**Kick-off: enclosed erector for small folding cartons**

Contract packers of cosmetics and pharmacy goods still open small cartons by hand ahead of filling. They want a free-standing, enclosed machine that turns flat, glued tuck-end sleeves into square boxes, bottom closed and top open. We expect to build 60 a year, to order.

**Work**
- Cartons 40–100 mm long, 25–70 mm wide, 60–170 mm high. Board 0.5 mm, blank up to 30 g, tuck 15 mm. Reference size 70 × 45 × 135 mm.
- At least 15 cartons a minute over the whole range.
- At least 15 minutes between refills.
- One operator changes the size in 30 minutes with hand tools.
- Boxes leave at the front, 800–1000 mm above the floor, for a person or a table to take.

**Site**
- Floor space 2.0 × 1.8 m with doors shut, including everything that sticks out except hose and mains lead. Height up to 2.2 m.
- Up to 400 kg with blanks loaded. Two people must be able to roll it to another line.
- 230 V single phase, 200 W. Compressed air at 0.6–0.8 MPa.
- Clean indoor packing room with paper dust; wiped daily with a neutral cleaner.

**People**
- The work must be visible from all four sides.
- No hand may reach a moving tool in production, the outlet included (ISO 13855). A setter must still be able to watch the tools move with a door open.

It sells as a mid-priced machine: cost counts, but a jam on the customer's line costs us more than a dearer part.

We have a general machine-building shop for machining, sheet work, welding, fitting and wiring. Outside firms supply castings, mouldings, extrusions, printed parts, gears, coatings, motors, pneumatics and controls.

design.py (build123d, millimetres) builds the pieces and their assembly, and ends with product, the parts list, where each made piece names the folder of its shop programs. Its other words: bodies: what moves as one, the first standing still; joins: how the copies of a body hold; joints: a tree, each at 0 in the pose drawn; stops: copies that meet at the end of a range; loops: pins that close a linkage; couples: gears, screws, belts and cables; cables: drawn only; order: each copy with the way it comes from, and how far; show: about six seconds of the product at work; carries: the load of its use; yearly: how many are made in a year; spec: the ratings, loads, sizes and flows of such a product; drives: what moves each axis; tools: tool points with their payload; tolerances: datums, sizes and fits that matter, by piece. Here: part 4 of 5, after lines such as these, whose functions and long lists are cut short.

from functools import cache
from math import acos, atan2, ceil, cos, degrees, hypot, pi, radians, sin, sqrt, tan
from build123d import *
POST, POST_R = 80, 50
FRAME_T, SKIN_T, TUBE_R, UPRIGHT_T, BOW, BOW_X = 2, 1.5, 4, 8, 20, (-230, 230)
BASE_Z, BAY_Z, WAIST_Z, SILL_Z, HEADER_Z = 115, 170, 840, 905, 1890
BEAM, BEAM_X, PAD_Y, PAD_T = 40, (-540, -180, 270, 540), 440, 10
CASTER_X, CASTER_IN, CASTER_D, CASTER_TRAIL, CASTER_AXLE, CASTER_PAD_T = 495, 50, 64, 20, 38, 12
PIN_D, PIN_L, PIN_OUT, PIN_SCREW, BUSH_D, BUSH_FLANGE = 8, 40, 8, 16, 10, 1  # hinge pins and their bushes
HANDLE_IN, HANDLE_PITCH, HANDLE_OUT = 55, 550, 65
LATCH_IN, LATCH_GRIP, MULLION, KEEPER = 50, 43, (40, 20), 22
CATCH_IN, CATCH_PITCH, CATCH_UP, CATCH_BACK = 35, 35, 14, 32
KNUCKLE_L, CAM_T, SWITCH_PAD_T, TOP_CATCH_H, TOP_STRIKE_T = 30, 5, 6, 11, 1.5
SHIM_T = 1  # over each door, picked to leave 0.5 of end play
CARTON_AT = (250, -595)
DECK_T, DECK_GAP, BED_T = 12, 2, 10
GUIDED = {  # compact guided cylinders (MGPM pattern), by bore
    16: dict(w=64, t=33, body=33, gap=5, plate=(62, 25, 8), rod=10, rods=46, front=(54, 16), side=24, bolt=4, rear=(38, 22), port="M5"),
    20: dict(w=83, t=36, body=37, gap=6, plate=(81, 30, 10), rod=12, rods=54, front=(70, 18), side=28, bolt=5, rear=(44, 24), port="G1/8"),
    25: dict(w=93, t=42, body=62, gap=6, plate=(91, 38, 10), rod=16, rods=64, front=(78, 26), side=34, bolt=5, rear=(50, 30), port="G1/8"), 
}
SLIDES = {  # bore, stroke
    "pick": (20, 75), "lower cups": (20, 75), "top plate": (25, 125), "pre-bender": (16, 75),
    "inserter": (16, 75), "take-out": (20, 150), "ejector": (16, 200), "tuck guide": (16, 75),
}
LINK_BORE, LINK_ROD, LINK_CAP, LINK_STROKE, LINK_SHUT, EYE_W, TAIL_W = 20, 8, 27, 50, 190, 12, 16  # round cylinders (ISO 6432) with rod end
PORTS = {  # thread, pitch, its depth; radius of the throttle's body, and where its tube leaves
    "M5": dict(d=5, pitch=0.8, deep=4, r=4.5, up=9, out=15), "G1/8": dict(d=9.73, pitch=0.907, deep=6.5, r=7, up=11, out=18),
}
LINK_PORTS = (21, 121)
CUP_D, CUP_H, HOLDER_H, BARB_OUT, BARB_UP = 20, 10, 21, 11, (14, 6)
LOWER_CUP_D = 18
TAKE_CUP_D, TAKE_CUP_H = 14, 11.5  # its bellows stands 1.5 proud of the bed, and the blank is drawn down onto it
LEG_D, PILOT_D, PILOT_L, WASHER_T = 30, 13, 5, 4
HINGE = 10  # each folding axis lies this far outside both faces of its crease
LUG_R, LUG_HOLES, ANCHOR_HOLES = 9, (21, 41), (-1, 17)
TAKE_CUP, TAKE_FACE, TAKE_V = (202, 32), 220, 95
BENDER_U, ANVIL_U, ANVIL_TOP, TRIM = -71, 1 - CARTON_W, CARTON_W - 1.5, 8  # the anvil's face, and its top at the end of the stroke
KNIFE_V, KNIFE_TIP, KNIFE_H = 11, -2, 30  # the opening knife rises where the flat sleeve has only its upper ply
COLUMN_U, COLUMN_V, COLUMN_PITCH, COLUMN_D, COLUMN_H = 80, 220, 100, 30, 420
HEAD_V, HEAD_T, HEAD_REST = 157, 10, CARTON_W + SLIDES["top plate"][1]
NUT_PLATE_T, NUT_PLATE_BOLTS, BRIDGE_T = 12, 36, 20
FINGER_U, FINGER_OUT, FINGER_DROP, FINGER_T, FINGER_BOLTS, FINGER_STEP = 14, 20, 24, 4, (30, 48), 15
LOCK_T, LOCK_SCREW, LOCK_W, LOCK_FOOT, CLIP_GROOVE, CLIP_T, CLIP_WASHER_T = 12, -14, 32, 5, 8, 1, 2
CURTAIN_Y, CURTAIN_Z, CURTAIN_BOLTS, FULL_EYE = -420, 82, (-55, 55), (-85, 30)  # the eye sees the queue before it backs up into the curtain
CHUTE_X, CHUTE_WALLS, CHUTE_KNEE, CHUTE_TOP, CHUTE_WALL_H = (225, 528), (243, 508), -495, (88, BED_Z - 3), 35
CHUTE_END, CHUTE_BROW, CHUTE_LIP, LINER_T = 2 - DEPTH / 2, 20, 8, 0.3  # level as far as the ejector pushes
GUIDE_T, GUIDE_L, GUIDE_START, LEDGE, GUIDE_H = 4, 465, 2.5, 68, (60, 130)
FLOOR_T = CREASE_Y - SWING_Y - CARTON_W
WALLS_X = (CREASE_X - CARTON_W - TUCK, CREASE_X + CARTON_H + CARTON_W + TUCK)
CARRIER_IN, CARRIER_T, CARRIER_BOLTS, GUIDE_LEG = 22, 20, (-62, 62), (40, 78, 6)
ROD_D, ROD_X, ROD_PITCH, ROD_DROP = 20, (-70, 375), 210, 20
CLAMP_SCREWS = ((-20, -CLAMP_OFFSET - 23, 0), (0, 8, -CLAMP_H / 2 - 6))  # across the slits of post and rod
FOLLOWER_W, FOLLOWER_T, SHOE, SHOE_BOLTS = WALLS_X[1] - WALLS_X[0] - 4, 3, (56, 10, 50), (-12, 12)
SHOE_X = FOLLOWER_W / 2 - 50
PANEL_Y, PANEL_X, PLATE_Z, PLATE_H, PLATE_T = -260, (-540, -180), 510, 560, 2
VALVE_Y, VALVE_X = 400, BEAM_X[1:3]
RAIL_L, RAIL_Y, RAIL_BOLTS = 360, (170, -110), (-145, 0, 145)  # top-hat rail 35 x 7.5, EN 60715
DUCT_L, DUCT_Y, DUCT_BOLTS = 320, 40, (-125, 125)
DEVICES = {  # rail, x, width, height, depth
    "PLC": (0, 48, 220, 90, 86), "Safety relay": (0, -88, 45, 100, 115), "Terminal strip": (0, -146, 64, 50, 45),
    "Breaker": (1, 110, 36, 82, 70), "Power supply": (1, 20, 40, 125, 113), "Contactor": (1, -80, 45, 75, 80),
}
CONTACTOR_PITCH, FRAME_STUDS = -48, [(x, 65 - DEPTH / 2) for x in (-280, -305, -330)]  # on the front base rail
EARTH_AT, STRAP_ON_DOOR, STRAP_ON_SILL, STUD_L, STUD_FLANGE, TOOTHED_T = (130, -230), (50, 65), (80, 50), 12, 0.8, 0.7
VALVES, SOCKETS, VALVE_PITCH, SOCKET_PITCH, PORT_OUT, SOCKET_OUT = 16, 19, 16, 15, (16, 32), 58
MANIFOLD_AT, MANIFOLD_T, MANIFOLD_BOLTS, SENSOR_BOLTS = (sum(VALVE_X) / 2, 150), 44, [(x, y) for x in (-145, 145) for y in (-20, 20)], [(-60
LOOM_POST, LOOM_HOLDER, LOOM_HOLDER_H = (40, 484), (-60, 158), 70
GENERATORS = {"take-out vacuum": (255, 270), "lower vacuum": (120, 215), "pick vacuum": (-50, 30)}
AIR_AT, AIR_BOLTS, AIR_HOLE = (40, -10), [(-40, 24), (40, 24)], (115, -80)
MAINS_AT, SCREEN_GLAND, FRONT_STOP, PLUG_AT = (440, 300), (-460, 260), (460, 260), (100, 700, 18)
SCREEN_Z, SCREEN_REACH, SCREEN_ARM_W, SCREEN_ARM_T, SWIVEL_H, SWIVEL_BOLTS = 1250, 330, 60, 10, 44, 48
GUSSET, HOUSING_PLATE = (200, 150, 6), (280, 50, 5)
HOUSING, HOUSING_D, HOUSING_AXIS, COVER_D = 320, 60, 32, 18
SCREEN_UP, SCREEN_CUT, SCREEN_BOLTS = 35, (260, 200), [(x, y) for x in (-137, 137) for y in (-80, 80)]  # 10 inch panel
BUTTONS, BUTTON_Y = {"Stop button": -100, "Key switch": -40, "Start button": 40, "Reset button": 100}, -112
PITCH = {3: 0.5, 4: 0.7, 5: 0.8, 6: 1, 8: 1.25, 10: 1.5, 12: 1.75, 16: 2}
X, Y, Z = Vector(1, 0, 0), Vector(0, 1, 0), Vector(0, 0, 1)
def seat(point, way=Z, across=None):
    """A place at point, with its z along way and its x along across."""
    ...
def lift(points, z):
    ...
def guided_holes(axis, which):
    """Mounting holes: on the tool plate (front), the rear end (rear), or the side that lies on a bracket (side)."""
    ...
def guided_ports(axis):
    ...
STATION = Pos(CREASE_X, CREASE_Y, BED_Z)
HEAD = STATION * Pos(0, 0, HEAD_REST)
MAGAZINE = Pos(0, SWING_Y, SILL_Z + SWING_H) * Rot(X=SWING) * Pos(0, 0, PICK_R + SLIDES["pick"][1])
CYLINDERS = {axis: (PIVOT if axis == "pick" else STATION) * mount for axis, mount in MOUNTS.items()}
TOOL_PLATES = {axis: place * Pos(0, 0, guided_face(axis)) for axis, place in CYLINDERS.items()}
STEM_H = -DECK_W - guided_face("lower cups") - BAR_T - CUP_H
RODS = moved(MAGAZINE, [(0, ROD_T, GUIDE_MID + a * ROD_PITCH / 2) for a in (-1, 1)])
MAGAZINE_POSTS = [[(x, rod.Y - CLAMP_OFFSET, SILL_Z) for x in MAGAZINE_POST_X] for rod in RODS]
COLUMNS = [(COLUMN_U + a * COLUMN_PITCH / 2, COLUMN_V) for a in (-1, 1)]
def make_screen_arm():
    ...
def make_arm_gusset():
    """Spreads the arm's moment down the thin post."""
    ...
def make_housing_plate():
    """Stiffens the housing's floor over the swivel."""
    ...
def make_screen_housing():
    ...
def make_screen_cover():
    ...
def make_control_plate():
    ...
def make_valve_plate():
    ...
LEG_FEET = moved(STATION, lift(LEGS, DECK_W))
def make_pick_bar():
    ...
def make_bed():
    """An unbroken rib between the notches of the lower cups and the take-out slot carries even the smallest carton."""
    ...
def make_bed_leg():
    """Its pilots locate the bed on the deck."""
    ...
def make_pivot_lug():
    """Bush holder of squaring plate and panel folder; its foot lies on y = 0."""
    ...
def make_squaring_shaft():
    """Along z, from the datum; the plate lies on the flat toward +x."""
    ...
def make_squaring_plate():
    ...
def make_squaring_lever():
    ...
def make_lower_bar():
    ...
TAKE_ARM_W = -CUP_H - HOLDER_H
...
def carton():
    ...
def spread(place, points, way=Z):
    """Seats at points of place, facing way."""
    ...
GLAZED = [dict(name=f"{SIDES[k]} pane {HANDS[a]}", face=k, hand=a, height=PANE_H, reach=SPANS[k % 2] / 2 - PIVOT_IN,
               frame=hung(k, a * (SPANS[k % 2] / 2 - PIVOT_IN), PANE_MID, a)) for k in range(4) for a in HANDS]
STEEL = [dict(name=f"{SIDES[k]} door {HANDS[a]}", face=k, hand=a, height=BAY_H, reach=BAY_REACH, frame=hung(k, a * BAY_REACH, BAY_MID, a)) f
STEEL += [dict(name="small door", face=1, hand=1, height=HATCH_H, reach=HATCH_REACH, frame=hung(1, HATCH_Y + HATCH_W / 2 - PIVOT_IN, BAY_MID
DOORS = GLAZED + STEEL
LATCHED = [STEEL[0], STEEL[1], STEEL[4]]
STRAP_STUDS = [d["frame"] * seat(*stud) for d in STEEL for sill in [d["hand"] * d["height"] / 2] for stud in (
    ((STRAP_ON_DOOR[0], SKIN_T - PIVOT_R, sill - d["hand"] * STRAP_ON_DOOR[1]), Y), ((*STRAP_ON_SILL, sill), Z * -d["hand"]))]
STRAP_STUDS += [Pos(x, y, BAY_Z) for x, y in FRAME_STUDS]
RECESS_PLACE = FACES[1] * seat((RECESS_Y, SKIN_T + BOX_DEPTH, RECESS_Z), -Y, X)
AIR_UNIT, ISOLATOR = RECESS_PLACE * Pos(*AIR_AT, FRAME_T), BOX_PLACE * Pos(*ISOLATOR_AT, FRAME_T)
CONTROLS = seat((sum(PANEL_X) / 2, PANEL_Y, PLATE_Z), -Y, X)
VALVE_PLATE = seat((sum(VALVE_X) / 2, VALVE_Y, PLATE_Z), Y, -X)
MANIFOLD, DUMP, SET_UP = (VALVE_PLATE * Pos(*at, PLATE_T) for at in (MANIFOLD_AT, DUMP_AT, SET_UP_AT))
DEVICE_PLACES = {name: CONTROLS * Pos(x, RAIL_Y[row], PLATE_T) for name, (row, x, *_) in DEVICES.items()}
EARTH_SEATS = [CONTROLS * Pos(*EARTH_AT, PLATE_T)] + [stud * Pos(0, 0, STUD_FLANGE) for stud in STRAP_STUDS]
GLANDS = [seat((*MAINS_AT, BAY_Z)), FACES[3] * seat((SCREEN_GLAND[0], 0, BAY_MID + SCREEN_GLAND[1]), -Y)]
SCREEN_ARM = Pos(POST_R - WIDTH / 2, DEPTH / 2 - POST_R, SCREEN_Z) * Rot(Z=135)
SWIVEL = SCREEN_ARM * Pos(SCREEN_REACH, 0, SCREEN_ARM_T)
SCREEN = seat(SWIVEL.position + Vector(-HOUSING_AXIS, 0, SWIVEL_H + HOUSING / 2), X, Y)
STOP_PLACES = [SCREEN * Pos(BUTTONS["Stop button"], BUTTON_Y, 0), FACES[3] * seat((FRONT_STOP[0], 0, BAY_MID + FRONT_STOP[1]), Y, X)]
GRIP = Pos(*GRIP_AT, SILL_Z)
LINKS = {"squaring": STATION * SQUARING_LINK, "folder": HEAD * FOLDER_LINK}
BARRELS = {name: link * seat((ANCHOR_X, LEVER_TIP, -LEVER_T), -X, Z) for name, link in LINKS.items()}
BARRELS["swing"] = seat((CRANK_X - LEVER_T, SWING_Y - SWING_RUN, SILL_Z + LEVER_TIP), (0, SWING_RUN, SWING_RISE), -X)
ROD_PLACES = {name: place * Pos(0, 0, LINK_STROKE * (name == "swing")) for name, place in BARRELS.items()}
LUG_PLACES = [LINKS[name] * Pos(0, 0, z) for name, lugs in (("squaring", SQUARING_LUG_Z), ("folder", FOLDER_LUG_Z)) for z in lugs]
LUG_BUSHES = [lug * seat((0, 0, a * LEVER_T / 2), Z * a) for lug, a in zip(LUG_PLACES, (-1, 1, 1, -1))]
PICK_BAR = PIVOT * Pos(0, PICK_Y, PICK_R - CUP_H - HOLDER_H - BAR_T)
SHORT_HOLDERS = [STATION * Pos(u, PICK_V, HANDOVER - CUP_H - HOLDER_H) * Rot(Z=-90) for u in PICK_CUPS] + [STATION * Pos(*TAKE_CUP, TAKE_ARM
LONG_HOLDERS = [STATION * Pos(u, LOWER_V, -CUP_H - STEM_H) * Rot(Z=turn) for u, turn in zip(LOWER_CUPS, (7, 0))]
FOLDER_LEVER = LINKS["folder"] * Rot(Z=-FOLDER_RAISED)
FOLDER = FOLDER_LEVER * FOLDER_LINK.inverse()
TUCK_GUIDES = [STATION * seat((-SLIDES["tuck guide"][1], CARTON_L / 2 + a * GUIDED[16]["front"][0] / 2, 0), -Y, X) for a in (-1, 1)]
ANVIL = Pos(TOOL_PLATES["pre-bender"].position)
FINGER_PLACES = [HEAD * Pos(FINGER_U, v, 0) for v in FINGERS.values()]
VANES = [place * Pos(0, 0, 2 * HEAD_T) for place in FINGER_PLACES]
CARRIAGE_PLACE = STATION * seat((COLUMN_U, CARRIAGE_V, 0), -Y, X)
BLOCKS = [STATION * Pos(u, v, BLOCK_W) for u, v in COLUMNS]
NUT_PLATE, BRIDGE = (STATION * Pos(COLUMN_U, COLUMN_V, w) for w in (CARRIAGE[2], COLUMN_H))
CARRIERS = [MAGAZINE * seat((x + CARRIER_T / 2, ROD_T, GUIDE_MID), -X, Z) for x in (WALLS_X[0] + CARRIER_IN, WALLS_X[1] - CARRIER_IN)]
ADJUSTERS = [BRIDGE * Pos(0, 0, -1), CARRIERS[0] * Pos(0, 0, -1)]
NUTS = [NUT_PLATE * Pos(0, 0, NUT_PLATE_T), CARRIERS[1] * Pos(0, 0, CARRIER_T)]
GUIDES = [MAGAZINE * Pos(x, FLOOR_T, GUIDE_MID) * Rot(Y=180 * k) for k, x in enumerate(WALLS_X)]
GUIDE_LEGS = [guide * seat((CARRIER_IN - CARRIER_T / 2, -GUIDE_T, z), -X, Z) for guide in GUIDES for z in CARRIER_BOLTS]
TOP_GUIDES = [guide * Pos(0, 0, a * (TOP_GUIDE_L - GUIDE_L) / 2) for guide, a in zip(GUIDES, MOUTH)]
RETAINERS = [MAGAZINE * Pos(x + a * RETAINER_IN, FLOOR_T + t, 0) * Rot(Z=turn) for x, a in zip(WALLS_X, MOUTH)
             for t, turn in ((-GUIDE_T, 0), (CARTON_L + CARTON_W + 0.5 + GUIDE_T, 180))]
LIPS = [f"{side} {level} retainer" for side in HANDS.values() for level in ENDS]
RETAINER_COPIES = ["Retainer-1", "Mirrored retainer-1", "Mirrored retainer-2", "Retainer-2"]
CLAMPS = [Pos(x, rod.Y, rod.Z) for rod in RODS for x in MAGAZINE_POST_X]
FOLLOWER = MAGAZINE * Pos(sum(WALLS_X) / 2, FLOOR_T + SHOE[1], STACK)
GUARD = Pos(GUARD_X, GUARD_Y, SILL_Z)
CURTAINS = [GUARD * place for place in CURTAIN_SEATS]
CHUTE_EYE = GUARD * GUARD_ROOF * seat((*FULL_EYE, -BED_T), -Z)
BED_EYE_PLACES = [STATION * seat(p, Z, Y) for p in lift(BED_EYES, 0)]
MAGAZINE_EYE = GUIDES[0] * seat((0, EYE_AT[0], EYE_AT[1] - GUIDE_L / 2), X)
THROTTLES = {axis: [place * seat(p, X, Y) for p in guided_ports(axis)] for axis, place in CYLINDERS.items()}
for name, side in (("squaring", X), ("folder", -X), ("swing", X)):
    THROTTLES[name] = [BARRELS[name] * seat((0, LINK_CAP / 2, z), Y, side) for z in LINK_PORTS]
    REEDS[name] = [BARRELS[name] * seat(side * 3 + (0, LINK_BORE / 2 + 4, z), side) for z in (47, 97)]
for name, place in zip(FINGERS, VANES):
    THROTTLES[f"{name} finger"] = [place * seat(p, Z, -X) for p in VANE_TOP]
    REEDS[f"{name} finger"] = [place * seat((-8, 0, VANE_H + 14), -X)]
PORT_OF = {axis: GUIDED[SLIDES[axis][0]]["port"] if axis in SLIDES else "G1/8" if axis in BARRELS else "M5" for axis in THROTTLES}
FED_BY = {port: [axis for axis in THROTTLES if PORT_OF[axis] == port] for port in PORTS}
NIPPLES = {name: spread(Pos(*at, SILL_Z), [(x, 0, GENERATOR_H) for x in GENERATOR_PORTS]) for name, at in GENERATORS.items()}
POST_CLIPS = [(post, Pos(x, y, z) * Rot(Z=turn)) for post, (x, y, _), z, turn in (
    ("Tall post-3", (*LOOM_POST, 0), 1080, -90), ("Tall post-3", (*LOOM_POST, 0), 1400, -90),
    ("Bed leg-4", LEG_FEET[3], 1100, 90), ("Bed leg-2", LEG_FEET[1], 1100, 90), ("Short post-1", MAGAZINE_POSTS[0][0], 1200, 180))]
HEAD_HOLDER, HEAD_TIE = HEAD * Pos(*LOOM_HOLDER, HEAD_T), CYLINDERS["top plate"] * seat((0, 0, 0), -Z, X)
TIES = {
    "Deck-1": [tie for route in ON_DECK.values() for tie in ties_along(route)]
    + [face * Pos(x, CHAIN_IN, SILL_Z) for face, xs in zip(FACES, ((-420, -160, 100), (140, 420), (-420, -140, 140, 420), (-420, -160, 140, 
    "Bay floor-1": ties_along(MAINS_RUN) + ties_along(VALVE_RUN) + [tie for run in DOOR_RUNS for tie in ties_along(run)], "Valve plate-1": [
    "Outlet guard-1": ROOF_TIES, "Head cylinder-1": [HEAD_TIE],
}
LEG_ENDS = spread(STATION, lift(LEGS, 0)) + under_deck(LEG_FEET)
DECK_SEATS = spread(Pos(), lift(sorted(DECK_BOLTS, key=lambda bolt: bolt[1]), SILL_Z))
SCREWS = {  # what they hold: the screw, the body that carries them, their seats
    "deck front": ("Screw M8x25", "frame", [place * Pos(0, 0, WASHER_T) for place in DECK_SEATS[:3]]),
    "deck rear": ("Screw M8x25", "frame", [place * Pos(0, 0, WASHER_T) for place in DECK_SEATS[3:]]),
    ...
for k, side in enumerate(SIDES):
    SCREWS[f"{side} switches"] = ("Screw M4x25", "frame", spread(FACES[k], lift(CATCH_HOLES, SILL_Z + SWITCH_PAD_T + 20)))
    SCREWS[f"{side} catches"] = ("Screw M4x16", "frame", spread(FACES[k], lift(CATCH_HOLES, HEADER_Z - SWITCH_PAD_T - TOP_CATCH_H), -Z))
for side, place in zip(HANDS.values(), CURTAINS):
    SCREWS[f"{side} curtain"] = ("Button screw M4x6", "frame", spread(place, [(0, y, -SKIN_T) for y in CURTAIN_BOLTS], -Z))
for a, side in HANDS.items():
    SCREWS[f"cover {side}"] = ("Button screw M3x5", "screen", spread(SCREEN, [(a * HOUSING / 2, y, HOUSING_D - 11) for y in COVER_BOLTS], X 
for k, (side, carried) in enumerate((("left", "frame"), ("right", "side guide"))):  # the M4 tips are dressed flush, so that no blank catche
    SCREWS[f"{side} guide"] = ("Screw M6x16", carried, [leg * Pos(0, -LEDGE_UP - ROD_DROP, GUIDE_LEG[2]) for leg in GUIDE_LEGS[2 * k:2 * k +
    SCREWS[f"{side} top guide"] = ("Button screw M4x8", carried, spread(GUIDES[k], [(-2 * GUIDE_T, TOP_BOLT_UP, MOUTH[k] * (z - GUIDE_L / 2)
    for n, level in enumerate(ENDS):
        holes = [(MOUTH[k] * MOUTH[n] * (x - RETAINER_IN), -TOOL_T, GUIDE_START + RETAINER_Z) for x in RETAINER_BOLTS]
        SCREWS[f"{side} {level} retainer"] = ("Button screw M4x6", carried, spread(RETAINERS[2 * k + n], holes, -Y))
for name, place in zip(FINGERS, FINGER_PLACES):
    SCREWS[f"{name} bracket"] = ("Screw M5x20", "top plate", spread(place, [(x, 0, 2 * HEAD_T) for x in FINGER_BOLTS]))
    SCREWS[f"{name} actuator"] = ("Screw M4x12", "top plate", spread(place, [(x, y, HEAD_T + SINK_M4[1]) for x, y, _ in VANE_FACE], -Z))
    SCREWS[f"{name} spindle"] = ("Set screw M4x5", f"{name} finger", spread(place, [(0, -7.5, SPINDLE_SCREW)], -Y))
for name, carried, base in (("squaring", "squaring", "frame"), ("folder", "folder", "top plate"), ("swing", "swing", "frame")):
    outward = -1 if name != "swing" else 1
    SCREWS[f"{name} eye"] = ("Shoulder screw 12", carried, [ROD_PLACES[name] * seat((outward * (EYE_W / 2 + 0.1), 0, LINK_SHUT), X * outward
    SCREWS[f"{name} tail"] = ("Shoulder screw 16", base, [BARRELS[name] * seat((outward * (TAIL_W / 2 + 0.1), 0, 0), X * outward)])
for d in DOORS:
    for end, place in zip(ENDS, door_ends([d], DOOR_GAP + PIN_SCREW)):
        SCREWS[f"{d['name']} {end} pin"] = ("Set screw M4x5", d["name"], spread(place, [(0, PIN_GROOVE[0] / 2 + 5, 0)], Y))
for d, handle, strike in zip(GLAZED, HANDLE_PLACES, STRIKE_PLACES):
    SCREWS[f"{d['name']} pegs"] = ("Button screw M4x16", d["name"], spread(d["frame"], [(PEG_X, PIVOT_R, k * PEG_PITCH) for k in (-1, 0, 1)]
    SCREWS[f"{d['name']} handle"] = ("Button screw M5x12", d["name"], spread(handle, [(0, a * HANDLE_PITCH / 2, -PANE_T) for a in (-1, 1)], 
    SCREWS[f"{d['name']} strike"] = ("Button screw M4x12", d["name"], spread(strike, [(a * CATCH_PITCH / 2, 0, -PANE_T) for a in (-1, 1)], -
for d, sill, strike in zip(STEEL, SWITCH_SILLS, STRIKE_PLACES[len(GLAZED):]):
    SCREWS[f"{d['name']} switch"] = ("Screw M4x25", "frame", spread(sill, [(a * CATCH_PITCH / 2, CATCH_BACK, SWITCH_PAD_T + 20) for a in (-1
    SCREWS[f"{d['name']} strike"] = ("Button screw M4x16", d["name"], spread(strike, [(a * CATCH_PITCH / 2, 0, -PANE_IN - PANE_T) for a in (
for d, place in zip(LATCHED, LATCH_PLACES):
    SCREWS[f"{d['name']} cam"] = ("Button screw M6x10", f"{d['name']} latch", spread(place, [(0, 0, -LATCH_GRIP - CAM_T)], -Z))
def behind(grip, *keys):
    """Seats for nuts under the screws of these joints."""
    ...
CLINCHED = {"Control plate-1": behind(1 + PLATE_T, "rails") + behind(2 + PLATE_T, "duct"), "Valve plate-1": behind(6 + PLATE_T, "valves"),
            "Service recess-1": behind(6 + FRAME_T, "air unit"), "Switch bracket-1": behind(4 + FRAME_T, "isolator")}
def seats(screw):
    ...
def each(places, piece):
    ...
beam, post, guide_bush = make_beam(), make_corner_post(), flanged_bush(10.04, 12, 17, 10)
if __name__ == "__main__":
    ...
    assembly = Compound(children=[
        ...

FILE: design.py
        *each(BARRELS.values(), round_cylinder()),  # Link cylinder
        *each(ROD_PLACES.values(), round_rod()),  # Link rod
        *each([CYLINDERS["pick"], CYLINDERS["lower cups"]], guided_cylinder("pick")),  # Cup cylinder
        *each([CYLINDERS["pick"], CYLINDERS["lower cups"]], guided_slide("pick")),  # Cup slide
        *each([CYLINDERS[axis] for axis in ("pre-bender", "inserter", "tuck guide")], guided_cylinder("inserter")),  # Tuck cylinder
        *each([CYLINDERS[axis] for axis in ("pre-bender", "inserter", "tuck guide")], guided_slide("inserter")),  # Tuck slide
        CYLINDERS["top plate"] * guided_cylinder("top plate"),  # Head cylinder-1
        CYLINDERS["top plate"] * guided_slide("top plate"),  # Head slide-1
        CYLINDERS["take-out"] * guided_cylinder("take-out"),  # Take-out cylinder-1
        CYLINDERS["take-out"] * guided_slide("take-out"),  # Take-out slide-1
        CYLINDERS["ejector"] * guided_cylinder("ejector"),  # Ejector cylinder-1
        CYLINDERS["ejector"] * guided_slide("ejector"),  # Ejector slide-1
        *each([place for axis in FED_BY["M5"] for place in THROTTLES[axis]], throttle("M5")),  # Small throttle
        *each([place for axis in FED_BY["G1/8"] for place in THROTTLES[axis]], throttle("G1/8")),  # Throttle
        PICK_BAR * make_pick_bar(),  # Pick bar-1
        *each(SHORT_HOLDERS, cup_holder(HOLDER_H, False)),  # Cup holder
        *each(LONG_HOLDERS, cup_holder(STEM_H, True)),  # Cup stem
        *each([p * Pos(0, 0, HOLDER_H) for p in SHORT_HOLDERS[:2]], suction_cup(CUP_D, CUP_H)),  # Suction cup
        *each([p * Pos(0, 0, STEM_H) for p in LONG_HOLDERS], suction_cup(LOWER_CUP_D, CUP_H)),  # Lower cup
        SHORT_HOLDERS[2] * Pos(0, 0, HOLDER_H) * suction_cup(TAKE_CUP_D, TAKE_CUP_H),  # Take-out cup-1

        STATION * make_bed(),  # Bed-1
        *each([Pos(p) for p in LEG_FEET], make_bed_leg()),  # Bed leg
        *each(LEG_ENDS + DECK_SEATS, ring(8.4, 21, WASHER_T)),  # Leg washer
        *each(LUG_PLACES, make_pivot_lug()),  # Pivot lug
        *each(LUG_BUSHES + [p * seat((0, 0, z), way) for p in ADJUSTERS for z, way in ((1, -Z), (BRIDGE_T + 1, Z))], guide_bush),  # Shaft bush
        STATION * seat((0, -HINGE, -HINGE), X, Z) * make_squaring_shaft(),  # Squaring shaft-1
        STATION * make_squaring_plate(),  # Squaring plate-1
        LINKS["squaring"] * Rot(Z=45) * make_squaring_lever(),  # Squaring lever-1
        LINKS["squaring"] * Rot(Z=45) * seat((0, -LUG_R, 0), Y) * dowel(4, 2 * LUG_R),  # Lever pin-1
        TOOL_PLATES["lower cups"] * make_lower_bar(),  # Lower bar-1
        STATION * Pos(TAKE_FACE, TAKE_V, TAKE_ARM_W) * make_take_out_arm(),  # Take-out arm-1
        ANVIL * make_tuck_anvil(),  # Tuck anvil-1
        STATION * seat((0, KNIFE_V, ANVIL_TOP - SLIDES["pre-bender"][1]), -Y, X) * make_opening_knife(),  # Opening knife-1
        *each(TUCK_GUIDES, make_tuck_guide()),  # Tuck guide
        Pos(TOOL_PLATES["inserter"].position) * Pos(0, 0, -GUIDED[16]["front"][1] / 2) * make_inserter(),  # Inserter-1
        STATION * make_tuck_tongue(),  # Tuck tongue-1
        STATION * make_rear_wall(),  # Rear wall-1
        TOOL_PLATES["ejector"] * make_ejector_pad(),  # Ejector pad-1
        Pos(0, 0, SILL_Z) * make_chute(),  # Chute-1
        *each([seat((x, 0, SILL_Z + SKIN_T), X, Y) for x in CHUTE_WALLS], make_chute_wall()),  # Chute wall
        GUARD * make_outlet_guard(),  # Outlet guard-1
        Pos(0, 0, SILL_Z + SKIN_T) * chute_liner(),  # Chute liner-1
        *each(CURTAINS, light_curtain()),  # Light curtain
        *each(BED_EYE_PLACES + [CHUTE_EYE], photo_eye(BED_T)),  # Station eye
        CHUTE_EYE * Pos(0, 0, SKIN_T - BED_T) * nut(12, 18, 6),  # Eye nut-1

        *each([STATION * Pos(u, v, 0) for u, v in COLUMNS], ground_shaft(COLUMN_D, COLUMN_H, 10)),  # Column
        BRIDGE * make_bridge(),  # Bridge-1
        *each(BLOCKS, bush_block()),  # Bush block
        CARRIAGE_PLACE * make_carriage(),  # Carriage-1
        NUT_PLATE * make_nut_plate(),  # Nut plate-1
        ADJUSTERS[0] * lead_screw("height"),  # Height screw-1
        ADJUSTERS[1] * lead_screw("side"),  # Side screw-1
        *each(NUTS, lead_nut()),  # Lead nut
        *each([p * Pos(0, 0, BRIDGE_T + 2 * BUSH_FLANGE) for p in ADJUSTERS], ring(10.5, 20, CLIP_WASHER_T)),  # Washer M10
        *each([p * Pos(0, 0, CLIP_Z) for p in ADJUSTERS], e_clip()),  # Screw clip
        *each([p * Pos(0, 0, LOCK_Z) for p in ADJUSTERS], clamping_plate()),  # Clamping plate
        *each([p * seat((LOCK_SCREW, -LOCK_W / 2, LOCK_Z + LOCK_T / 2), -Y, X) for p in ADJUSTERS], clamp_lever()),  # Clamp lever
        *each([p * Pos(0, 0, LOCK_Z + LOCK_T) for p in ADJUSTERS], position_counter()),  # Position counter
        *each([p * Pos(0, 0, WHEEL_Z) for p in ADJUSTERS], handwheel()),  # Handwheel
        HEAD * make_top_plate(),  # Top plate-1
        FOLDER_LEVER * make_folder_lever(),  # Folder lever-1
        LINKS["folder"] * Pos(0, 0, -20) * dowel(10, 40),  # Folder pin-1
        FOLDER * make_folder_plate(),  # Folder plate-1
        HEAD * make_tuck_blade(),  # Tuck blade-1
        *each([p * Pos(0, 0, HEAD_T) for p in FINGER_PLACES], make_finger_bracket()),  # Finger bracket
        *each(VANES, vane_actuator()),  # Finger actuator
        *each(VANES, vane_rotor()),  # Finger rotor
        *each(FINGER_PLACES, make_finger_spindle()),  # Finger spindle
        *each([p * Pos(0, 0, -FINGER_DROP - FINGER_T / 2) * Rot(X=180 * k) for k, p in enumerate(FINGER_PLACES)], make_dust_finger()),  # Dust finger

        *each([Pos(p) for p in MAGAZINE_POSTS[0]], make_magazine_post(0)),  # Short post
        *each([Pos(p) for p in MAGAZINE_POSTS[1] + [(*LOOM_POST, SILL_Z)]], make_magazine_post(1)),  # Tall post
        *each(CLAMPS, cross_clamp()),  # Cross clamp
        *each([seat((ROD_X[0], rod.Y, rod.Z), X) for rod in RODS], ground_shaft(ROD_D, ROD_X[1] - ROD_X[0])),  # Magazine rod
        CARRIERS[0] * make_fixed_carrier(),  # Fixed carrier-1
        CARRIERS[1] * make_sliding_carrier(),  # Sliding carrier-1
        *each([CARRIERS[1] * Pos(a * ROD_PITCH / 2, 0, 0) for a in (-1, 1)], ring(ROD_D + 0.04, ROD_D + 3.05, CARRIER_T)),  # Rod bush
        *each(GUIDES, make_side_guide()),  # Side guide
        *each(GUIDE_LEGS, make_guide_leg()),  # Guide leg
        *each(TOP_GUIDES, make_top_guide()),  # Top guide
        *each(RETAINERS[::3], make_retainer()),  # Retainer
        *each(RETAINERS[1:3], make_retainer(mirrored=True)),  # Mirrored retainer
        MAGAZINE_EYE * photo_eye(GUIDE_T),  # Magazine eye-1
        FOLLOWER * make_follower(),  # Follower-1
        *each([FOLLOWER * seat((a * SHOE_X, -SHOE[1], SHOE[2] / 2), Y, Z) for a in (-1, 1)], make_shoe()),  # Shoe
        MAGAZINE * Pos(WALLS_X[0], FLOOR_T, 0) * blank_stack(),  # Blanks-1
        Pos(*CARTON_AT, SILL_Z + SKIN_T + LINER_T) * carton(),  # Carton-1

        CONTROLS * make_control_plate(),  # Control plate-1
        VALVE_PLATE * make_valve_plate(),  # Valve plate-1
        *each([place for places in CLINCHED.values() for place in places], clinch_nut(4)),  # Clinch nut M4
        *each([CONTROLS * Pos(0, y, PLATE_T) for y in RAIL_Y], din_rail()),  # DIN rail
        CONTROLS * Pos(0, DUCT_Y, PLATE_T) * wiring_duct(),  # Wiring duct-1
        DEVICE_PLACES["PLC"] * din_device("PLC"),  # PLC-1
        DEVICE_PLACES["Safety relay"] * din_device("Safety relay"),  # Safety relay-1
        DEVICE_PLACES["Terminal strip"] * din_device("Terminal strip"),  # Terminal strip-1
        DEVICE_PLACES["Breaker"] * din_device("Breaker"),  # Breaker-1
        DEVICE_PLACES["Power supply"] * din_device("Power supply"),  # Power supply-1
        *each([DEVICE_PLACES["Contactor"] * Pos(x, 0, 0) for x in (0, CONTACTOR_PITCH)], din_device("Contactor")),  # Contactor
        CONTROLS * Pos(*EARTH_AT, 0) * clinch_stud(6, 15),  # Earth stud-1
        *each(STRAP_STUDS, weld_stud()),  # Strap stud
        *each(EARTH_SEATS, ring(6.1, 11, TOOTHED_T)),  # Toothed washer
        *each([p * Pos(0, 0, TOOTHED_T) for p in EARTH_SEATS], nut(6, 10, 5.2)),  # Earth nut
        ISOLATOR * isolator(),  # Isolator-1
        Pos(PLUG_AT) * mains_plug(),  # Mains plug-1
        *each(GLANDS, gland(10)),  # Gland
        RECESS_PLACE * Pos(*AIR_HOLE, 0) * grommet(),  # Grommet-1
        MANIFOLD * valve_manifold(),  # Valve manifold-1
        MANIFOLD * sensor_block(),  # Sensor block-1
        DUMP * dump_valve(),  # Dump valve-1
        SET_UP * set_up_valve(),  # Set-up valve-1
        GRIP * grip_holder(),  # Grip holder-1
        GRIP * Pos(0, 0, 4) * enabling_grip(),  # Enabling grip-1
        *each([place for places in TIES.values() for place in places], cable_tie()),  # Cable tie
        *each([place for _, place in POST_CLIPS], post_clip()),  # Post clip
        HEAD_HOLDER * loom_holder(),  # Loom holder-1
        *each([Pos(x, y, SILL_Z) for x, y in GENERATORS.values()], vacuum_generator()),  # Vacuum generator
        *each([NIPPLES["take-out vacuum"][3], *spread(MANIFOLD, [(x, PORT_UP, PORT_OUT[0]) for x in VACUUM_VALVES], Y)], blanking_plug()),  # Blanking plug
        AIR_UNIT * regulator(),  # Regulator-1
        AIR_UNIT * seat((0, -22, AIR_OUT), -Y) * filter_bowl(),  # Filter bowl-1
        AIR_UNIT * Pos(0, 40, AIR_OUT + 27) * gauge(),  # Gauge-1
        AIR_UNIT * seat((-27, 0, AIR_OUT), -X) * shut_off(),  # Shut-off valve-1
        SCREEN_ARM * make_screen_arm(),  # Screen arm-1
        SCREEN_ARM * seat((POST_R, 0, 0), -Y, X) * make_arm_gusset(),  # Arm gusset-1
        SWIVEL * swivel_base(),  # Swivel base-1
        SWIVEL * swivel_neck(),  # Swivel neck-1
        SCREEN * make_screen_housing(),  # Screen housing-1
        SCREEN * seat((0, SKIN_T - HOUSING / 2, HOUSING_AXIS), Y, X) * make_housing_plate(),  # Housing plate-1
        SWIVEL * Pos(0, 0, SWIVEL_H + SKIN_T + HOUSING_PLATE[2]) * cable_bush(),  # Cable bush-1
        SCREEN * Pos(0, 0, HOUSING_D) * Rot(Y=180) * make_screen_cover(),  # Screen cover-1
        *each(behind(2 * SKIN_T, "cover left", "cover right"), clinch_nut(3)),  # Clinch nut M3
        SCREEN * Pos(0, SCREEN_UP, 0) * touchscreen(),  # Touchscreen-1
        *each(STOP_PLACES, push_button(40, 30)),  # Stop button
        SCREEN * Pos(BUTTONS["Key switch"], BUTTON_Y, 0) * push_button(26, 20),  # Key switch-1
        SCREEN * Pos(BUTTONS["Start button"], BUTTON_Y, 0) * push_button(24, 14),  # Start button-1
        SCREEN * Pos(BUTTONS["Reset button"], BUTTON_Y, 0) * push_button(24, 14),  # Reset button-1
        *each([SCREEN * Pos(x, BUTTON_Y, SKIN_T) for x in BUTTONS.values()] + [STOP_PLACES[1] * Pos(0, 0, SKIN_T)], contact_block()),  # Contact block

        *each(seats("Button screw M3x5"), button_screw(3, 5)),  # Button screw M3x5
        *each(seats("Button screw M4x6"), button_screw(4, 6)),  # Button screw M4x6
        *each(seats("Button screw M4x8"), button_screw(4, 8)),  # Button screw M4x8
        *each(seats("Button screw M4x10"), button_screw(4, 10)),  # Button screw M4x10
        *each(seats("Button screw M4x12"), button_screw(4, 12)),  # Button screw M4x12
        *each(seats("Button screw M4x16"), button_screw(4, 16)),  # Button screw M4x16
        *each(seats("Button screw M5x10"), button_screw(5, 10)),  # Button screw M5x10
        *each(seats("Button screw M5x12"), button_screw(5, 12)),  # Button screw M5x12
        *each(seats("Button screw M6x10"), button_screw(6, 10)),  # Button screw M6x10
        *each(seats("Screw M4x12"), cap_screw(4, 12)),  # Screw M4x12
        *each(seats("Screw M4x16"), cap_screw(4, 16)),  # Screw M4x16
        *each(seats("Screw M4x25"), cap_screw(4, 25)),  # Screw M4x25
        *each(seats("Screw M4x35"), cap_screw(4, 35)),  # Screw M4x35
        *each(seats("Screw M4x40"), cap_screw(4, 40)),  # Screw M4x40
        *each(seats("Screw M5x10"), cap_screw(5, 10)),  # Screw M5x10
        *each(seats("Screw M5x12"), cap_screw(5, 12)),  # Screw M5x12
        *each(seats("Screw M5x16"), cap_screw(5, 16)),  # Screw M5x16
        *each(seats("Screw M5x20"), cap_screw(5, 20)),  # Screw M5x20
        *each(seats("Screw M5x45"), cap_screw(5, 45)),  # Screw M5x45
        *each(seats("Screw M5x50"), cap_screw(5, 50)),  # Screw M5x50
        *each(seats("Screw M6x10"), cap_screw(6, 10)),  # Screw M6x10
        *each(seats("Screw M6x16"), cap_screw(6, 16)),  # Screw M6x16
        *each(seats("Screw M6x25"), cap_screw(6, 25)),  # Screw M6x25
        *each(seats("Screw M6x35"), cap_screw(6, 35)),  # Screw M6x35
        *each(seats("Screw M6x60"), cap_screw(6, 60)),  # Screw M6x60
        *each(seats("Screw M8x25"), cap_screw(8, 25)),  # Screw M8x25
        *each(seats("Screw M10x25"), cap_screw(10, 25)),  # Screw M10x25
        *each(seats("Screw M10x30"), cap_screw(10, 30)),  # Screw M10x30
        *each(seats("Screw M10x35"), cap_screw(10, 35)),  # Screw M10x35
        *each(seats("Set screw M4x5"), set_screw(4, 5)),  # Set screw M4x5
        *each(seats("Set screw M5x8"), set_screw(5, 8)),  # Set screw M5x8
        *each(seats("Set screw M6x10"), set_screw(6, 10)),  # Set screw M6x10
        *each(seats("Shoulder screw 12"), shoulder_screw(12)),  # Shoulder screw 12
        *each(seats("Shoulder screw 16"), shoulder_screw(16)),  # Shoulder screw 16
        *each(seats("Sunk screw M3x10"), sunk_screw(3, 10)),  # Sunk screw M3x10
        *each(seats("Sunk screw M4x12"), sunk_screw(4, 12)),  # Sunk screw M4x12
        *each(seats("Sunk screw M5x16"), sunk_screw(5, 16)),  # Sunk screw M5x16
    ])


# ================================================================ product
def named(piece, *numbers):
    return [f"{piece}-{n}" for n in numbers]


def all_of(piece, count):
    return named(piece, *range(1, count + 1))


def screws(key):
    """The copies that make one screwed joint."""
    screw, _, places = SCREWS[key]
    before = sum(len(p) for name, _, p in list(SCREWS.values())[: list(SCREWS).index(key)] if name == screw)
    return named(screw, *range(before + 1, before + len(places) + 1))


def held_by(host, piece, table):
    """The copies of a piece that one host carries; table: their places, by host."""
    return [f"{piece}-{n + 1}" for n, holder in enumerate(holder for holder, places in table.items() for _ in places) if holder == host]


def clinch_nuts(host):
    return held_by(host, "Clinch nut M4", CLINCHED)


def ties(host):
    return held_by(host, "Cable tie", TIES)


def throttles(axis):
    k = FED_BY[PORT_OF[axis]].index(axis)
    return named("Small throttle" if PORT_OF[axis] == "M5" else "Throttle", 2 * k + 1, 2 * k + 2)


def point(place, p=(0, 0, 0)):
    return [round(v, 3) for v in (place * Pos(*p)).position]


def way(place, direction=Z):
    return [round(v, 5) + 0 for v in (place * Pos(direction)).position - place.position]


def threads(d, points, direction, length, male=False, pitch=None):
    return [{"male": male, "d": d, "pitch": pitch or PITCH[d], "from": list(Vector(p)), "to": list(Vector(p) + direction * length)} for p in points]


def port_threads(port, points, direction, male=False):
    return threads(PORTS[port]["d"], points, direction, PORTS[port]["deep"] - 0.5 * male, male, PORTS[port]["pitch"])


ORIGIN = [(0, 0, 0)]
STAINLESS, ALUMINIUM, ACETAL, ACRYLIC = "stainless steel 304", "aluminium 6061-T6", "acetal (POM)", "acrylic"

MADE = [  # material, finish, pieces
    (STAINLESS, "stainless steel", [
        "Corner post", "Long header", "Short header", "Long waist rail", "Short waist rail", "Long base rail", "Short base rail", "Beam", "Upright",
        "Mullion", "Latch keeper", "Roof", "Bay floor", "Right panel", "Left panel", "Switch bracket", "Foot plate", "Caster pad", "Deck pad",
        "Roof bow", "Foot boss", "Switch pad", "Arm gusset", "Housing plate", "Guide leg",
        "Latch door", "Plain door", "Small door", "Knuckle", "Door tongue", "Latch cam", "Screen arm", "Screen housing",
        "Screen cover", "Squaring shaft", "Squaring plate", "Tuck anvil", "Rear wall", "Chute", "Chute wall", "Folder plate", "Tuck blade",
        "Finger spindle", "Dust finger", "Side guide", "Top guide", "Retainer", "Follower", "Swing shaft"]),
    (STAINLESS, "black paint", ["Service recess", "Outlet guard"]),
    (ALUMINIUM, "aluminium", [
        "Deck", "Bearing housing", "Crank", "Swing arm", "Anchor", "Pick bar", "Bed", "Bed leg", "Pivot lug", "Squaring lever", "Lower bar",
        "Take-out arm", "Bridge", "Carriage", "Nut plate", "Top plate", "Folder lever", "Finger bracket", "Short post", "Tall post",
        "Fixed carrier", "Sliding carrier", "Strike spacer"]),
    ("aluminium 6063-T6", "aluminium", ["Stile"]),
    ("stainless spring steel 301", "stainless steel", ["Tuck tongue"]),
    ("galvanised steel DX51D", "zinc steel", ["Control plate", "Valve plate"]),
    (ACETAL, "white plastic", ["Inserter", "Ejector pad", "Shoe"]),
    (ACRYLIC, "#15171a clear", ["Wide pane", "Outlet pane", "Narrow pane"]),
    (ACRYLIC, "#ffb000 plastic", ["Long diffuser", "Short diffuser"]),
    (STAINLESS, "stainless steel", ["Opening knife", "Mirrored retainer"]),
    (ACETAL, "white plastic", ["Tuck guide"]),
]
PIECES = {name: {"folder": name.lower().replace(" ", "_").replace("-", "_"), "material": material, "finish": finish} for material, finish, names in MADE for name in names}


def buy(name, what, finish, grams=None, material=None, **more):
    PIECES[name] = {"bought": what, "finish": finish, **({"grams": grams} if grams else {}), **({"material": material} if material else {}), **more}


for screw, _, _ in SCREWS.values():
    kind, _, size = screw.rpartition(" ")
    if kind == "Shoulder screw":
        buy(screw, f"shoulder screw ISO 7379 8x{size} M6", "blackened steel", 14, "steel", threads=threads(6, [(0, 0, -int(size) - 0.1)], -Z, 9.4, True))
    else:
        buy(screw, {"Screw": "ISO4762", "Button screw": "ISO7380", "Sunk screw": "ISO10642", "Set screw": "ISO4026"}[kind] + " " + size, "stainless steel")
PIECES["Button screw M4x12"]["finish"] = "blackened steel"
for name, what in (("Nut M4", "ISO4032 M4"), ("Earth nut", "ISO4032 M6"), ("Lock nut", "ISO4035 M16"), ("Nut M20", "ISO4035 M20x1.5"), ("Lamp stud", "STUD M4x10"), ("Earth stud", "STUD M6x15"),
                   ("Clinch nut M3", "CLINCH M3"), ("Clinch nut M4", "CLINCH M4"), ("Washer M10", "ISO7089 M10"), ("Eye nut", "ISO4035 M12x1"), ("Housing dowel", "ISO2338 6x20"),
                   ("Crank pin", "ISO2338 6x35"), ("Lever pin", "ISO2338 4x18"), ("Folder pin", "ISO2338 10x40"),
                   ("Bearing outer ring", "BEARING 6004"), ("Bearing inner ring", "BEARING 6004")):
    buy(name, what, "steel")
buy("Screw clip", f"DIN6799 {CLIP_GROOVE}", "blackened steel", flexible=True)
buy("Wave washer", "wave spring washer for bearing bore 42, 60 N", "blackened steel", 1.3, "spring steel", flexible=True)
buy("Hinge pin", f"hinge pin {PIN_D}x{PIN_L} with a groove for a set screw", "steel", 15, "stainless steel")
for name, axis, grams in (("Cup", "pick", (640, 260)), ("Tuck", "inserter", (400, 170)), ("Head", "top plate", (1600, 750)),
                          ("Take-out", "take-out", (1020, 430)), ("Ejector", "ejector", (830, 370))):
    cushions = "adjustable air cushions and " * (name == "Head")  # they take the 0.5 J of the 3 kg head
    what = "guided air cylinder, bore {}, stroke {}, with {}two reed switches 24 V".format(*SLIDES[axis], cushions)
    buy(f"{name} cylinder", what, "aluminium", grams[0], "aluminium", threads=threads(5, guided_holes(axis, "rear"), Z, 12) + port_threads(PORT_OF[axis], guided_ports(axis), -X))
    buy(f"{name} slide", what, "chrome", grams[1], "steel", threads=threads(5, guided_holes(axis, "front"), -Z, GUIDED[SLIDES[axis][0]]["plate"][2]))
ROUND_CYLINDER = f"air cylinder ISO 6432, bore {LINK_BORE}, stroke {LINK_STROKE}, with rod end and two reed switches 24 V"
buy("Link cylinder", ROUND_CYLINDER, "aluminium", 170, "aluminium", threads=port_threads("G1/8", [(0, LINK_CAP / 2, z) for z in LINK_PORTS], -Y))
buy("Link rod", ROUND_CYLINDER, "chrome", 95, "steel")
VANE = "rotary air actuator, double vane, size 20, 90 degrees, 1.7 N m, with two reed switches 24 V"
buy("Finger actuator", VANE, "aluminium", 130, "aluminium", threads=threads(4, VANE_FACE, Z, 8) + threads(5, VANE_TOP, -Z, 4))
buy("Finger rotor", VANE, "steel", 25, "steel")
for name, port, grams in (("Small throttle", "M5", 7), ("Throttle", "G1/8", 15)):
    buy(name, f"elbow speed controller {port}, meter-out, tube 4", "#2563c9 plastic", grams, "PBT", threads=port_threads(port, ORIGIN, -Z, True))
CUP = "bellows suction cup on its holder"
buy("Cup holder", CUP, "nickel", 12, "brass", threads=threads(5, ORIGIN, Z, 10))
buy("Cup stem", CUP, "nickel", 45, "brass", threads=threads(5, ORIGIN, -Z, 7, True))
buy("Suction cup", CUP, "white plastic", 1.5, "silicone")
buy("Lower cup", CUP, "white plastic", 1.2, "silicone")
buy("Take-out cup", CUP, "white plastic", 1, "silicone")
buy("Blanking plug", "blanking plug for a push-in port of 4", "#c0281e plastic", 0.3, "PBT")
buy("Shock absorber", "shock absorber M10x1, stroke 7, with lock nut, and side-load adapter for 25 degrees as its stop sleeve", "blackened steel", 52, "steel",
    threads=threads(10, ORIGIN, -Z, 20, True, 1))
buy("Vacuum generator", "vacuum generator, nozzle 1.0, with filter and vacuum switch 24 V", "dark grey plastic", 90, "PBT")
buy("Valve manifold", f"manifold of {VALVES} solenoid valves 5/2, 24 V 0.9 W, D-sub 25, with silencer and one pilot check with a bleed button", "aluminium", 2600, "aluminium",
    threads=threads(4, lift(SENSOR_BOLTS, MANIFOLD_T), -Z, 10))
buy("Sensor block", f"sensor distribution block 24 V, {SOCKETS} twin sockets M8", "black plastic", 420, "PBT")
buy("Dump valve", "two-channel soft-start dump valve G1/4, 24 V 4 W, both spools monitored", "dark grey plastic", 620, "aluminium")
buy("Set-up valve", "monitored two-pressure valve G1/4, 24 V 2 W; without current it passes 0.2 MPa through a choke", "dark grey plastic", 480, "aluminium")
AIR = "air service unit G1/4: lockable shut-off, filter, regulator and gauge"
buy("Regulator", AIR, "dark grey paint", 380, "aluminium")
buy("Filter bowl", AIR, "light grey plastic", 60, "PC")
buy("Gauge", AIR, "white plastic", 50, "ABS")
buy("Shut-off valve", AIR, "#c0281e paint", 70, "aluminium")
for name, wall in (("Station eye", BED_T), ("Magazine eye", GUIDE_T)):
    buy(name, "photoelectric sensor M12, 24 V, with lock nut", "nickel", 30, "brass", threads=threads(12, [(0, 0, -wall)], Z, wall - 0.5, True, 1))
buy("Door bush", "flanged steel-backed PTFE plain bearing 8x10x5.5", "steel", 2, "steel")
buy("Thrust washer", "polymer thrust washer 8x15x1.5", "dark grey plastic", 0.3, "acetal (POM)")
buy("Shim washer", f"polymer thrust washer 8x15x{SHIM_T}", "dark grey plastic", 0.2, "acetal (POM)")
buy("Shaft bush", "flanged polymer plain bearing 10x12x10", "dark grey plastic", 0.8, "acetal (POM)")
buy("Rod bush", "bronze plain bearing 20x23x20", "bronze", 17, "bronze")
buy("Column", "hardened ground linear shaft 30x420, tapped M10", "chrome", 2300, "steel", threads=threads(10, ORIGIN, Z, 22) + threads(10, [(0, 0, COLUMN_H)], -Z, 22))
buy("Magazine rod", "hardened ground linear shaft 20x445", "chrome", 1090, "steel")
buy("Bush block", "linear ball bush block SC30UU", "aluminium", 735, "aluminium")
buy("Cross clamp", "slit cross clamp for rods 30 and 20", "aluminium", 175, "aluminium",
    threads=threads(6, [Vector(CLAMP_SCREWS[0]) + X * 21], X, 19) + threads(6, [Vector(CLAMP_SCREWS[1]) - Y * 9], -Y, 7))
buy("Leg washer", "heavy washer DIN 7349 8.4x21x4", "stainless steel", 9, "steel")
LEAD_SET = "lead screw Tr12x2 with machined ends and flanged bronze nut"
buy("Height screw", LEAD_SET, "steel", 115, "steel")
buy("Side screw", LEAD_SET, "steel", 340, "steel")
buy("Lead nut", LEAD_SET, "bronze", 55, "bronze")
buy("Clamping plate", "slit clamping plate for a position indicator, bore 10", "aluminium", 50, "aluminium", threads=threads(5, [(LOCK_SCREW, 1, LOCK_T / 2)], Y, LOCK_W / 2 - 1))
buy("Clamp lever", "adjustable clamp lever M5x25", "black paint", 30, "steel", threads=threads(5, ORIGIN, -Z, 25, True))
buy("Position counter", "digital position indicator, bore 10", "#f06a10 plastic", 45, "PA6")
buy("Handwheel", "handwheel 80, bore 10, with handle", "black plastic", 110, "bakelite", threads=threads(5, [(5, 0, 10)], X, 7))
buy("Foot", "levelling foot M16, 80 across", "chrome", 520, "steel", threads=threads(16, [(0, 0, 80)], Z, 85, True))
buy("Foot pad", "levelling foot M16, 80 across", "#f0701c plastic", 70, "PA6")
buy("Caster fork", "twin-wheel caster 65, stem M12, with brake", "zinc steel", 330, "steel", threads=threads(12, [(0, 0, CASTER_TOP)], Z, CASTER_PAD_T - 1, True))
buy("Caster wheel", "twin-wheel caster 65, stem M12, with brake", "#d8d8c0 plastic", 120, "PA6")
buy("Handle", "bow handle, oval 30x14, holes 550 apart", "aluminium", 420, "aluminium", threads=threads(5, [(0, a * HANDLE_PITCH / 2, 0) for a in (-1, 1)], Z, 7))
LATCH = f"quarter-turn cabinet latch with detent, grip {LATCH_GRIP}"
buy("Latch body", LATCH, "chrome", 140, "zinc", threads=threads(20, ORIGIN, -Z, LATCH_GRIP - 1, True, 1.5))
buy("Latch handle", LATCH, "chrome", 90, "zinc", threads=threads(6, [(0, 0, 0.1 - LATCH_GRIP - CAM_T)], Z, 11.9))
buy("Door switch", "coded safety door switch 24 V with holding magnet 30 N", "black plastic", 45, "PBT")
buy("Door strike", "coded actuator with strike plate for a safety door switch", "black plastic", 25, "steel", threads=threads(4, [(a * CATCH_PITCH / 2, 0, 0) for a in (-1, 1)], Z, 10))
buy("Top catch", "magnetic door catch 30 N", "black plastic", 22, "PA6")
buy("Top strike", "self-adhesive strike plate for a magnetic catch", "blackened steel", 9, "steel")
buy("Light curtain", "safety light curtain, type 4, resolution 14, emitter or receiver, 24 V 3 W", "black plastic", 70, "PC", threads=threads(4, [(0, y, 0) for y in CURTAIN_BOLTS], Z, 6))
buy("Enabling grip", "three-position enabling grip switch, two channels, 24 V", "black plastic", 210, "PA6")
buy("Grip holder", "holder for an enabling grip switch", "black plastic", 35, "PA6")
buy("Chute liner", "self-adhesive PTFE glass cloth, 0.3 thick, cut from the roll", "#2b2b2b plastic", 115, "fabric", flexible=True)
buy("Cable tie", "self-adhesive tie base with cable tie", "black plastic", 2, "PA6")
buy("Post clip", "two-shell hose clip for a post of 30 and a bundle of 22", "black plastic", 9, "PA6")
buy("Loom holder", "hose guide ring 22 on a stem M5", "black paint", 22, "aluminium", threads=threads(5, ORIGIN, -Z, 7, True))
buy("Long status light", "LED status bar 880 long, 24 V 6 W", "aluminium", 260, "aluminium")
buy("Short status light", "LED status bar 820 long, 24 V 6 W", "aluminium", 240, "aluminium")
buy("Chamber lamp", "LED batten lamp 640 long, 24 V 9 W", "white plastic", 240, "PC")
SWIVEL_UNIT = "control panel swivel, 90 degrees, with friction brake"
buy("Swivel base", SWIVEL_UNIT, "dark grey paint", 200, "aluminium", threads=threads(5, [(a * SWIVEL_BOLTS / 2, 0, 0) for a in (-1, 1)], Z, 10))
buy("Swivel neck", SWIVEL_UNIT, "dark grey paint", 110, "aluminium", threads=threads(5, NECK_HOLES, -Z, 8))
buy("Touchscreen", "touchscreen 10 inch, 24 V 12 W", "black plastic", 1100, "ABS", threads=threads(4, lift(SCREEN_BOLTS, 0), -Z, 6))
for name, what, finish in (("Stop button", "emergency stop button 22 mm", "#c0281e"), ("Key switch", "key switch 22 mm, run and set-up", "black"),
                           ("Start button", "push button 22 mm", "#1d9a45"), ("Reset button", "push button 22 mm", "#2563c9")):
    buy(name, what, finish + " plastic", 25, "PA6", threads=threads(22, ORIGIN, Z, 14, True, 1))
buy("Contact block", "two-pole contact block 24 V with ring nut", "black plastic", 30, "PA6", threads=threads(22, ORIGIN, Z, 14, False, 1))
buy("DIN rail", "top-hat rail 35x7.5 EN 60715", "zinc steel", 105, "steel")
buy("Wiring duct", "slotted wiring duct 50x60", "grey plastic", 110, "PVC")
for name, what, finish, grams in (("PLC", "PLC 24 V 15 W, 40 inputs, 20 transistor and 4 relay outputs", "light grey", 900),
                                  ("Safety relay", "configurable two-channel safety relay 24 V 3 W, with monitored reset, feedback and muting", "#f2c200", 300),
                                  ("Terminal strip", "terminal blocks, 12 ways, four of them fused at 2 A", "grey", 130), ("Breaker", "circuit breaker, two-pole, 230 V 6 A", "white", 230),
                                  ("Power supply", "switching power supply 230 V to 24 V 150 W", "grey", 600), ("Contactor", "contactor 9 A with mirror contact, coil 24 V 3 W", "dark grey", 330)):
    buy(name, what + ", with rail clip", finish + " plastic", grams, "PC")
buy("Isolator", "enclosed main switch, two-pole, 230 V 16 A", "#f2c200 plastic", 260, "PC")
buy("Mains plug", "earthed mains plug 230 V 16 A", "black plastic", 60, "PVC")
buy("Gland", "cable gland M20x1.5", "black plastic", 12, "PA6", threads=threads(20, ORIGIN, -Z, 13, True, 1.5))
buy("Strap stud", "weld stud ISO 13918 M6x12", "stainless steel", 3, STAINLESS, threads=threads(6, [(0, 0, STUD_FLANGE)], Z, STUD_L - STUD_FLANGE, True))
buy("Toothed washer", "toothed lock washer DIN 6798 for M6", "zinc steel", 0.4, "steel")
buy("Cable bush", "push-in cable bush for hole 20", "black rubber", 2, "rubber")
buy("Grommet", "grommet for hole 20", "black rubber", 2, "rubber")
buy("Deck grommet", "edge grommet strip for 12 plate", "black rubber", 35, "rubber")
buy("Blanks", "400 flat carton blanks", "white plastic", 5200, "card", prop=True)
buy("Carton", "folding carton 70x45x135", "white plastic", 13, "card", prop=True)

# ---------------------------------------------------------------- bodies
PANES = ["Wide pane-1", "Outlet pane-1", *named("Narrow pane", 1, 2), *named("Wide pane", 2, 3), *named("Narrow pane", 3, 4)]
PANS = [*all_of("Latch door", 2), *all_of("Plain door", 2), "Small door-1"]
LATCH_OF = {d["name"]: k + 1 for k, d in enumerate(LATCHED)}
BODIES = {
    "frame": [],
    "swing": ["Swing shaft-1", "Crank-1", "Crank pin-1", *all_of("Bearing inner ring", 2), "Swing arm-1", "Cup cylinder-1", *throttles("pick")],
    "swing barrel": ["Link cylinder-3", *throttles("swing")], "swing rod": ["Link rod-3"],
    "pick": ["Cup slide-1", "Pick bar-1", *all_of("Cup holder", 2), *all_of("Suction cup", 2)],
    "lower cups": ["Cup slide-2", "Lower bar-1", *all_of("Cup stem", 2), *all_of("Lower cup", 2)],
    "squaring": ["Squaring shaft-1", "Squaring plate-1", "Squaring lever-1", "Lever pin-1"],
    "squaring barrel": ["Link cylinder-1", *throttles("squaring")], "squaring rod": ["Link rod-1"],
    "carriage": ["Carriage-1", *all_of("Bush block", 2), "Nut plate-1", "Lead nut-1", "Head cylinder-1", *throttles("top plate"), *ties("Head cylinder-1")],
    "height screw": ["Height screw-1", "Handwheel-1", "Screw clip-1"],
    "top plate": ["Head slide-1", "Top plate-1", *named("Pivot lug", 3, 4), *named("Shaft bush", 3, 4), "Anchor-2", "Tuck blade-1", "Loom holder-1",
                  *all_of("Finger bracket", 2), *all_of("Finger actuator", 2), *throttles("front finger"), *throttles("rear finger")],
    "folder": ["Folder lever-1", "Folder pin-1", "Folder plate-1"],
    "folder barrel": ["Link cylinder-2", *throttles("folder")], "folder rod": ["Link rod-2"],
    "front finger": ["Finger rotor-1", "Finger spindle-1", "Dust finger-1"],
    "rear finger": ["Finger rotor-2", "Finger spindle-2", "Dust finger-2"],
    "pre-bender": ["Tuck slide-1", "Tuck anvil-1", "Opening knife-1"],
    "tuck guide": ["Tuck slide-3", *all_of("Tuck guide", 2)],
    "inserter": ["Tuck slide-2", "Inserter-1"],
    "take-out": ["Take-out slide-1", "Take-out arm-1", "Cup holder-3", "Take-out cup-1"],
    "ejector": ["Ejector slide-1", "Ejector pad-1"],
    "side guide": ["Sliding carrier-1", *all_of("Rod bush", 2), "Lead nut-2", "Side guide-2", *named("Guide leg", 3, 4), "Top guide-2"],
    **{name: [copy] for name, copy in zip(LIPS, RETAINER_COPIES)},
    "side screw": ["Side screw-1", "Handwheel-2", "Screw clip-2"],
    "load": ["Blanks-1", "Follower-1", *all_of("Shoe", 2)],
    "screen": ["Swivel neck-1", "Screen housing-1", "Housing plate-1", "Screen cover-1", *all_of("Clinch nut M3", 4), "Cable bush-1",
               "Touchscreen-1", *[f"{name}-1" for name in BUTTONS], *all_of("Contact block", len(BUTTONS))],
    **{f"caster {n}": [f"Caster wheel-{n}"] for n in range(1, 5)},
}
for k, d in enumerate(DOORS):
    BODIES[d["name"]] = named("Hinge pin", 2 * k + 1, 2 * k + 2) + [f"Shim washer-{k + 1}"]
for k, d in enumerate(GLAZED):
    BODIES[d["name"]] += [PANES[k], f"Stile-{k + 1}", f"Handle-{k + 1}", f"Door strike-{k + 1}", f"Top strike-{k + 1}"]
for k, d in enumerate(STEEL):
    BODIES[d["name"]] += [PANS[k], *named("Knuckle", 2 * k + 1, 2 * k + 2)] + ([] if d["name"] in LATCH_OF else [f"Door tongue-{k - 1}"])
    BODIES[d["name"]] += [f"Strap stud-{2 * k + 1}", f"Toothed washer-{2 * k + 2}", f"Earth nut-{2 * k + 2}"]
    BODIES[d["name"]] += [f"Strike spacer-{k + 1}", f"Door strike-{k + 9}"]
for door, n in LATCH_OF.items():
    BODIES[door] += [f"Latch body-{n}", f"Nut M20-{n}"]
    BODIES[f"{door} latch"] = [f"Latch handle-{n}", f"Latch cam-{n}"]
for key, (_, carried, _) in SCREWS.items():
    BODIES[carried] += screws(key)

# ---------------------------------------------------------------- joins
RAILS = [[f"{('Long', 'Short')[k % 2]} {level}-{k // 2 + 1}" for level in ("base rail", "waist rail", "header")] for k in range(4)]
WELDS = [(r, f"Corner post-{n}") for k in range(4) for r in RAILS[k] for n in (k + 1, (k + 1) % 4 + 1)]  # TIG throughout
WELDS += [(f"Beam-{4 * level + n}", RAILS[k][level]) for level in (0, 1) for n in range(1, 5) for k in (0, 2)]
WELDS += [("Roof-1", RAILS[k][2]) for k in range(4)] + [("Roof-1", post) for post in all_of("Corner post", 4)] + [("Bay floor-1", b) for b in all_of("Beam", 4)]
WELDS += [(f"Upright-{k + 1}", other) for k, x in enumerate(PANEL_X + VALVE_X) for other in ("Bay floor-1", f"Beam-{5 + BEAM_X.index(x)}")]
WELDS += [(piece, RAILS[k][level]) for piece, k in (("Mullion-1", 0), ("Right panel-1", 1), ("Mullion-2", 2), ("Left panel-1", 3)) for level in (0, 1)]
WELDS += [("Service recess-1", "Right panel-1"), ("Switch bracket-1", "Right panel-1"), ("Latch keeper-1", "Switch bracket-1"), ("Screen arm-1", "Corner post-4")]
WELDS += [(f"Foot plate-{n}", f"Corner post-{n}") for n in range(1, 5)] + [(f"Caster pad-{n}", f"Long base rail-{(n + 1) // 2}") for n in range(1, 5)]
WELDS += [(f"Deck pad-{n}", f"Beam-{4 + (n + 1) // 2}") for n in range(1, 9)] + [(f"Switch pad-{k + 1}", RAILS[k % 4][1 + k // 4]) for k in range(8)]
WELDS += [(f"Foot boss-{n}", f"Foot plate-{n}") for n in range(1, 5)] + [(bow, "Roof-1") for bow in all_of("Roof bow", 2)]
WELDS += [("Arm gusset-1", "Screen arm-1"), ("Arm gusset-1", "Corner post-4"), ("Housing plate-1", "Screen housing-1")]
WELDS += [(f"Guide leg-{n}", f"Side guide-{(n + 1) // 2}") for n in range(1, 5)]
WELDS += [(f"Knuckle-{n}", PANS[(n - 1) // 2]) for n in range(1, 11)] + [(f"Door tongue-{n}", f"Plain door-{n}") for n in (1, 2)]
WELDS += [(f"Chute wall-{n}", "Chute-1") for n in (1, 2)] + [(f"Dust finger-{n}", f"Finger spindle-{n}") for n in (1, 2)] + [("Opening knife-1", "Tuck anvil-1")]
SILLS = [RAILS[d["face"]][0] for d in STEEL[:-1]] + ["Switch bracket-1"]
WELDS += [(f"Switch pad-{k + 9}", sill) for k, sill in enumerate(SILLS)]
WELDS += [(host, f"Strap stud-{2 * k + n + 1}") for k, hosts in enumerate(zip(PANS, SILLS)) for n, host in enumerate(hosts)]  # by the stud gun
WELDS += [(RAILS[0][0], stud) for stud in all_of("Strap stud", len(STRAP_STUDS))[2 * len(STEEL):]]
JAMBS = [rail for d in GLAZED for rail in RAILS[d["face"]][1:]] + [rail for d in STEEL[:-1] for rail in RAILS[d["face"]][:2]] + ["Switch bracket-1"] * 2
PRESSED = list(zip(all_of("Door bush", len(JAMBS)), JAMBS)) + [(clinched, host) for host in CLINCHED for clinched in clinch_nuts(host)]
PRESSED += [(clinched, "Screen cover-1") for clinched in all_of("Clinch nut M3", 4)]
PRESSED += [(f"Shaft bush-{n + 1}", host) for n, host in enumerate(all_of("Pivot lug", 4) + ["Bridge-1"] * 2 + ["Fixed carrier-1"] * 2)]
PRESSED += [(f"{a}-{n}", b) for n in (1, 2) for a, b in (("Bearing inner ring", "Swing shaft-1"), ("Rod bush", "Sliding carrier-1"), ("Lamp stud", "Roof-1"))]
PRESSED += [("Crank pin-1", "Crank-1"), ("Crank pin-1", "Swing shaft-1"), ("Lever pin-1", "Squaring lever-1"), ("Lever pin-1", "Squaring shaft-1"),
            ("Folder pin-1", "Folder lever-1"), ("Earth stud-1", "Control plate-1"), ("Deck grommet-1", "Deck-1"), ("Cable bush-1", "Swivel neck-1")]
PRESSED += list(zip(all_of("Blanking plug", 4), ["Vacuum generator-1"] + ["Valve manifold-1"] * 3)) + [(pin, "Deck-1") for pin in all_of("Housing dowel", 4)]
GLUED = [(PANES[k], f"Stile-{k + 1}") for k in range(8)]  # a soft silicone bed; the pegs carry the pane
GLUED += [("Bearing outer ring-1", "Bearing housing-1")]  # retaining compound
GLUED += [(f"Top strike-{k + 1}", PANES[k]) for k in range(8)] + [("Chute liner-1", "Chute-1")] + [(tie, host) for host in TIES for tie in ties(host)]  # their own adhesive
GLUED += [(f"{size} status light-{n}", f"{size} {other}-{n}") for size in ("Long", "Short") for n in (1, 2) for other in ("header", "diffuser")]  # acrylic foam tape
CLAMPED = [(f"Cross clamp-{2 * k + n}", other) for k, post in enumerate(("Short post", "Tall post")) for n in (1, 2) for other in (f"{post}-{n}", f"Magazine rod-{k + 1}")]
CLAMPED += [(f"{name}-1", f"DIN rail-{row + 1}") for name, (row, *_) in DEVICES.items()] + [("Contactor-2", "DIN rail-2")]
CLAMPED += [(f"Post clip-{n + 1}", post) for n, (post, _) in enumerate(POST_CLIPS)]
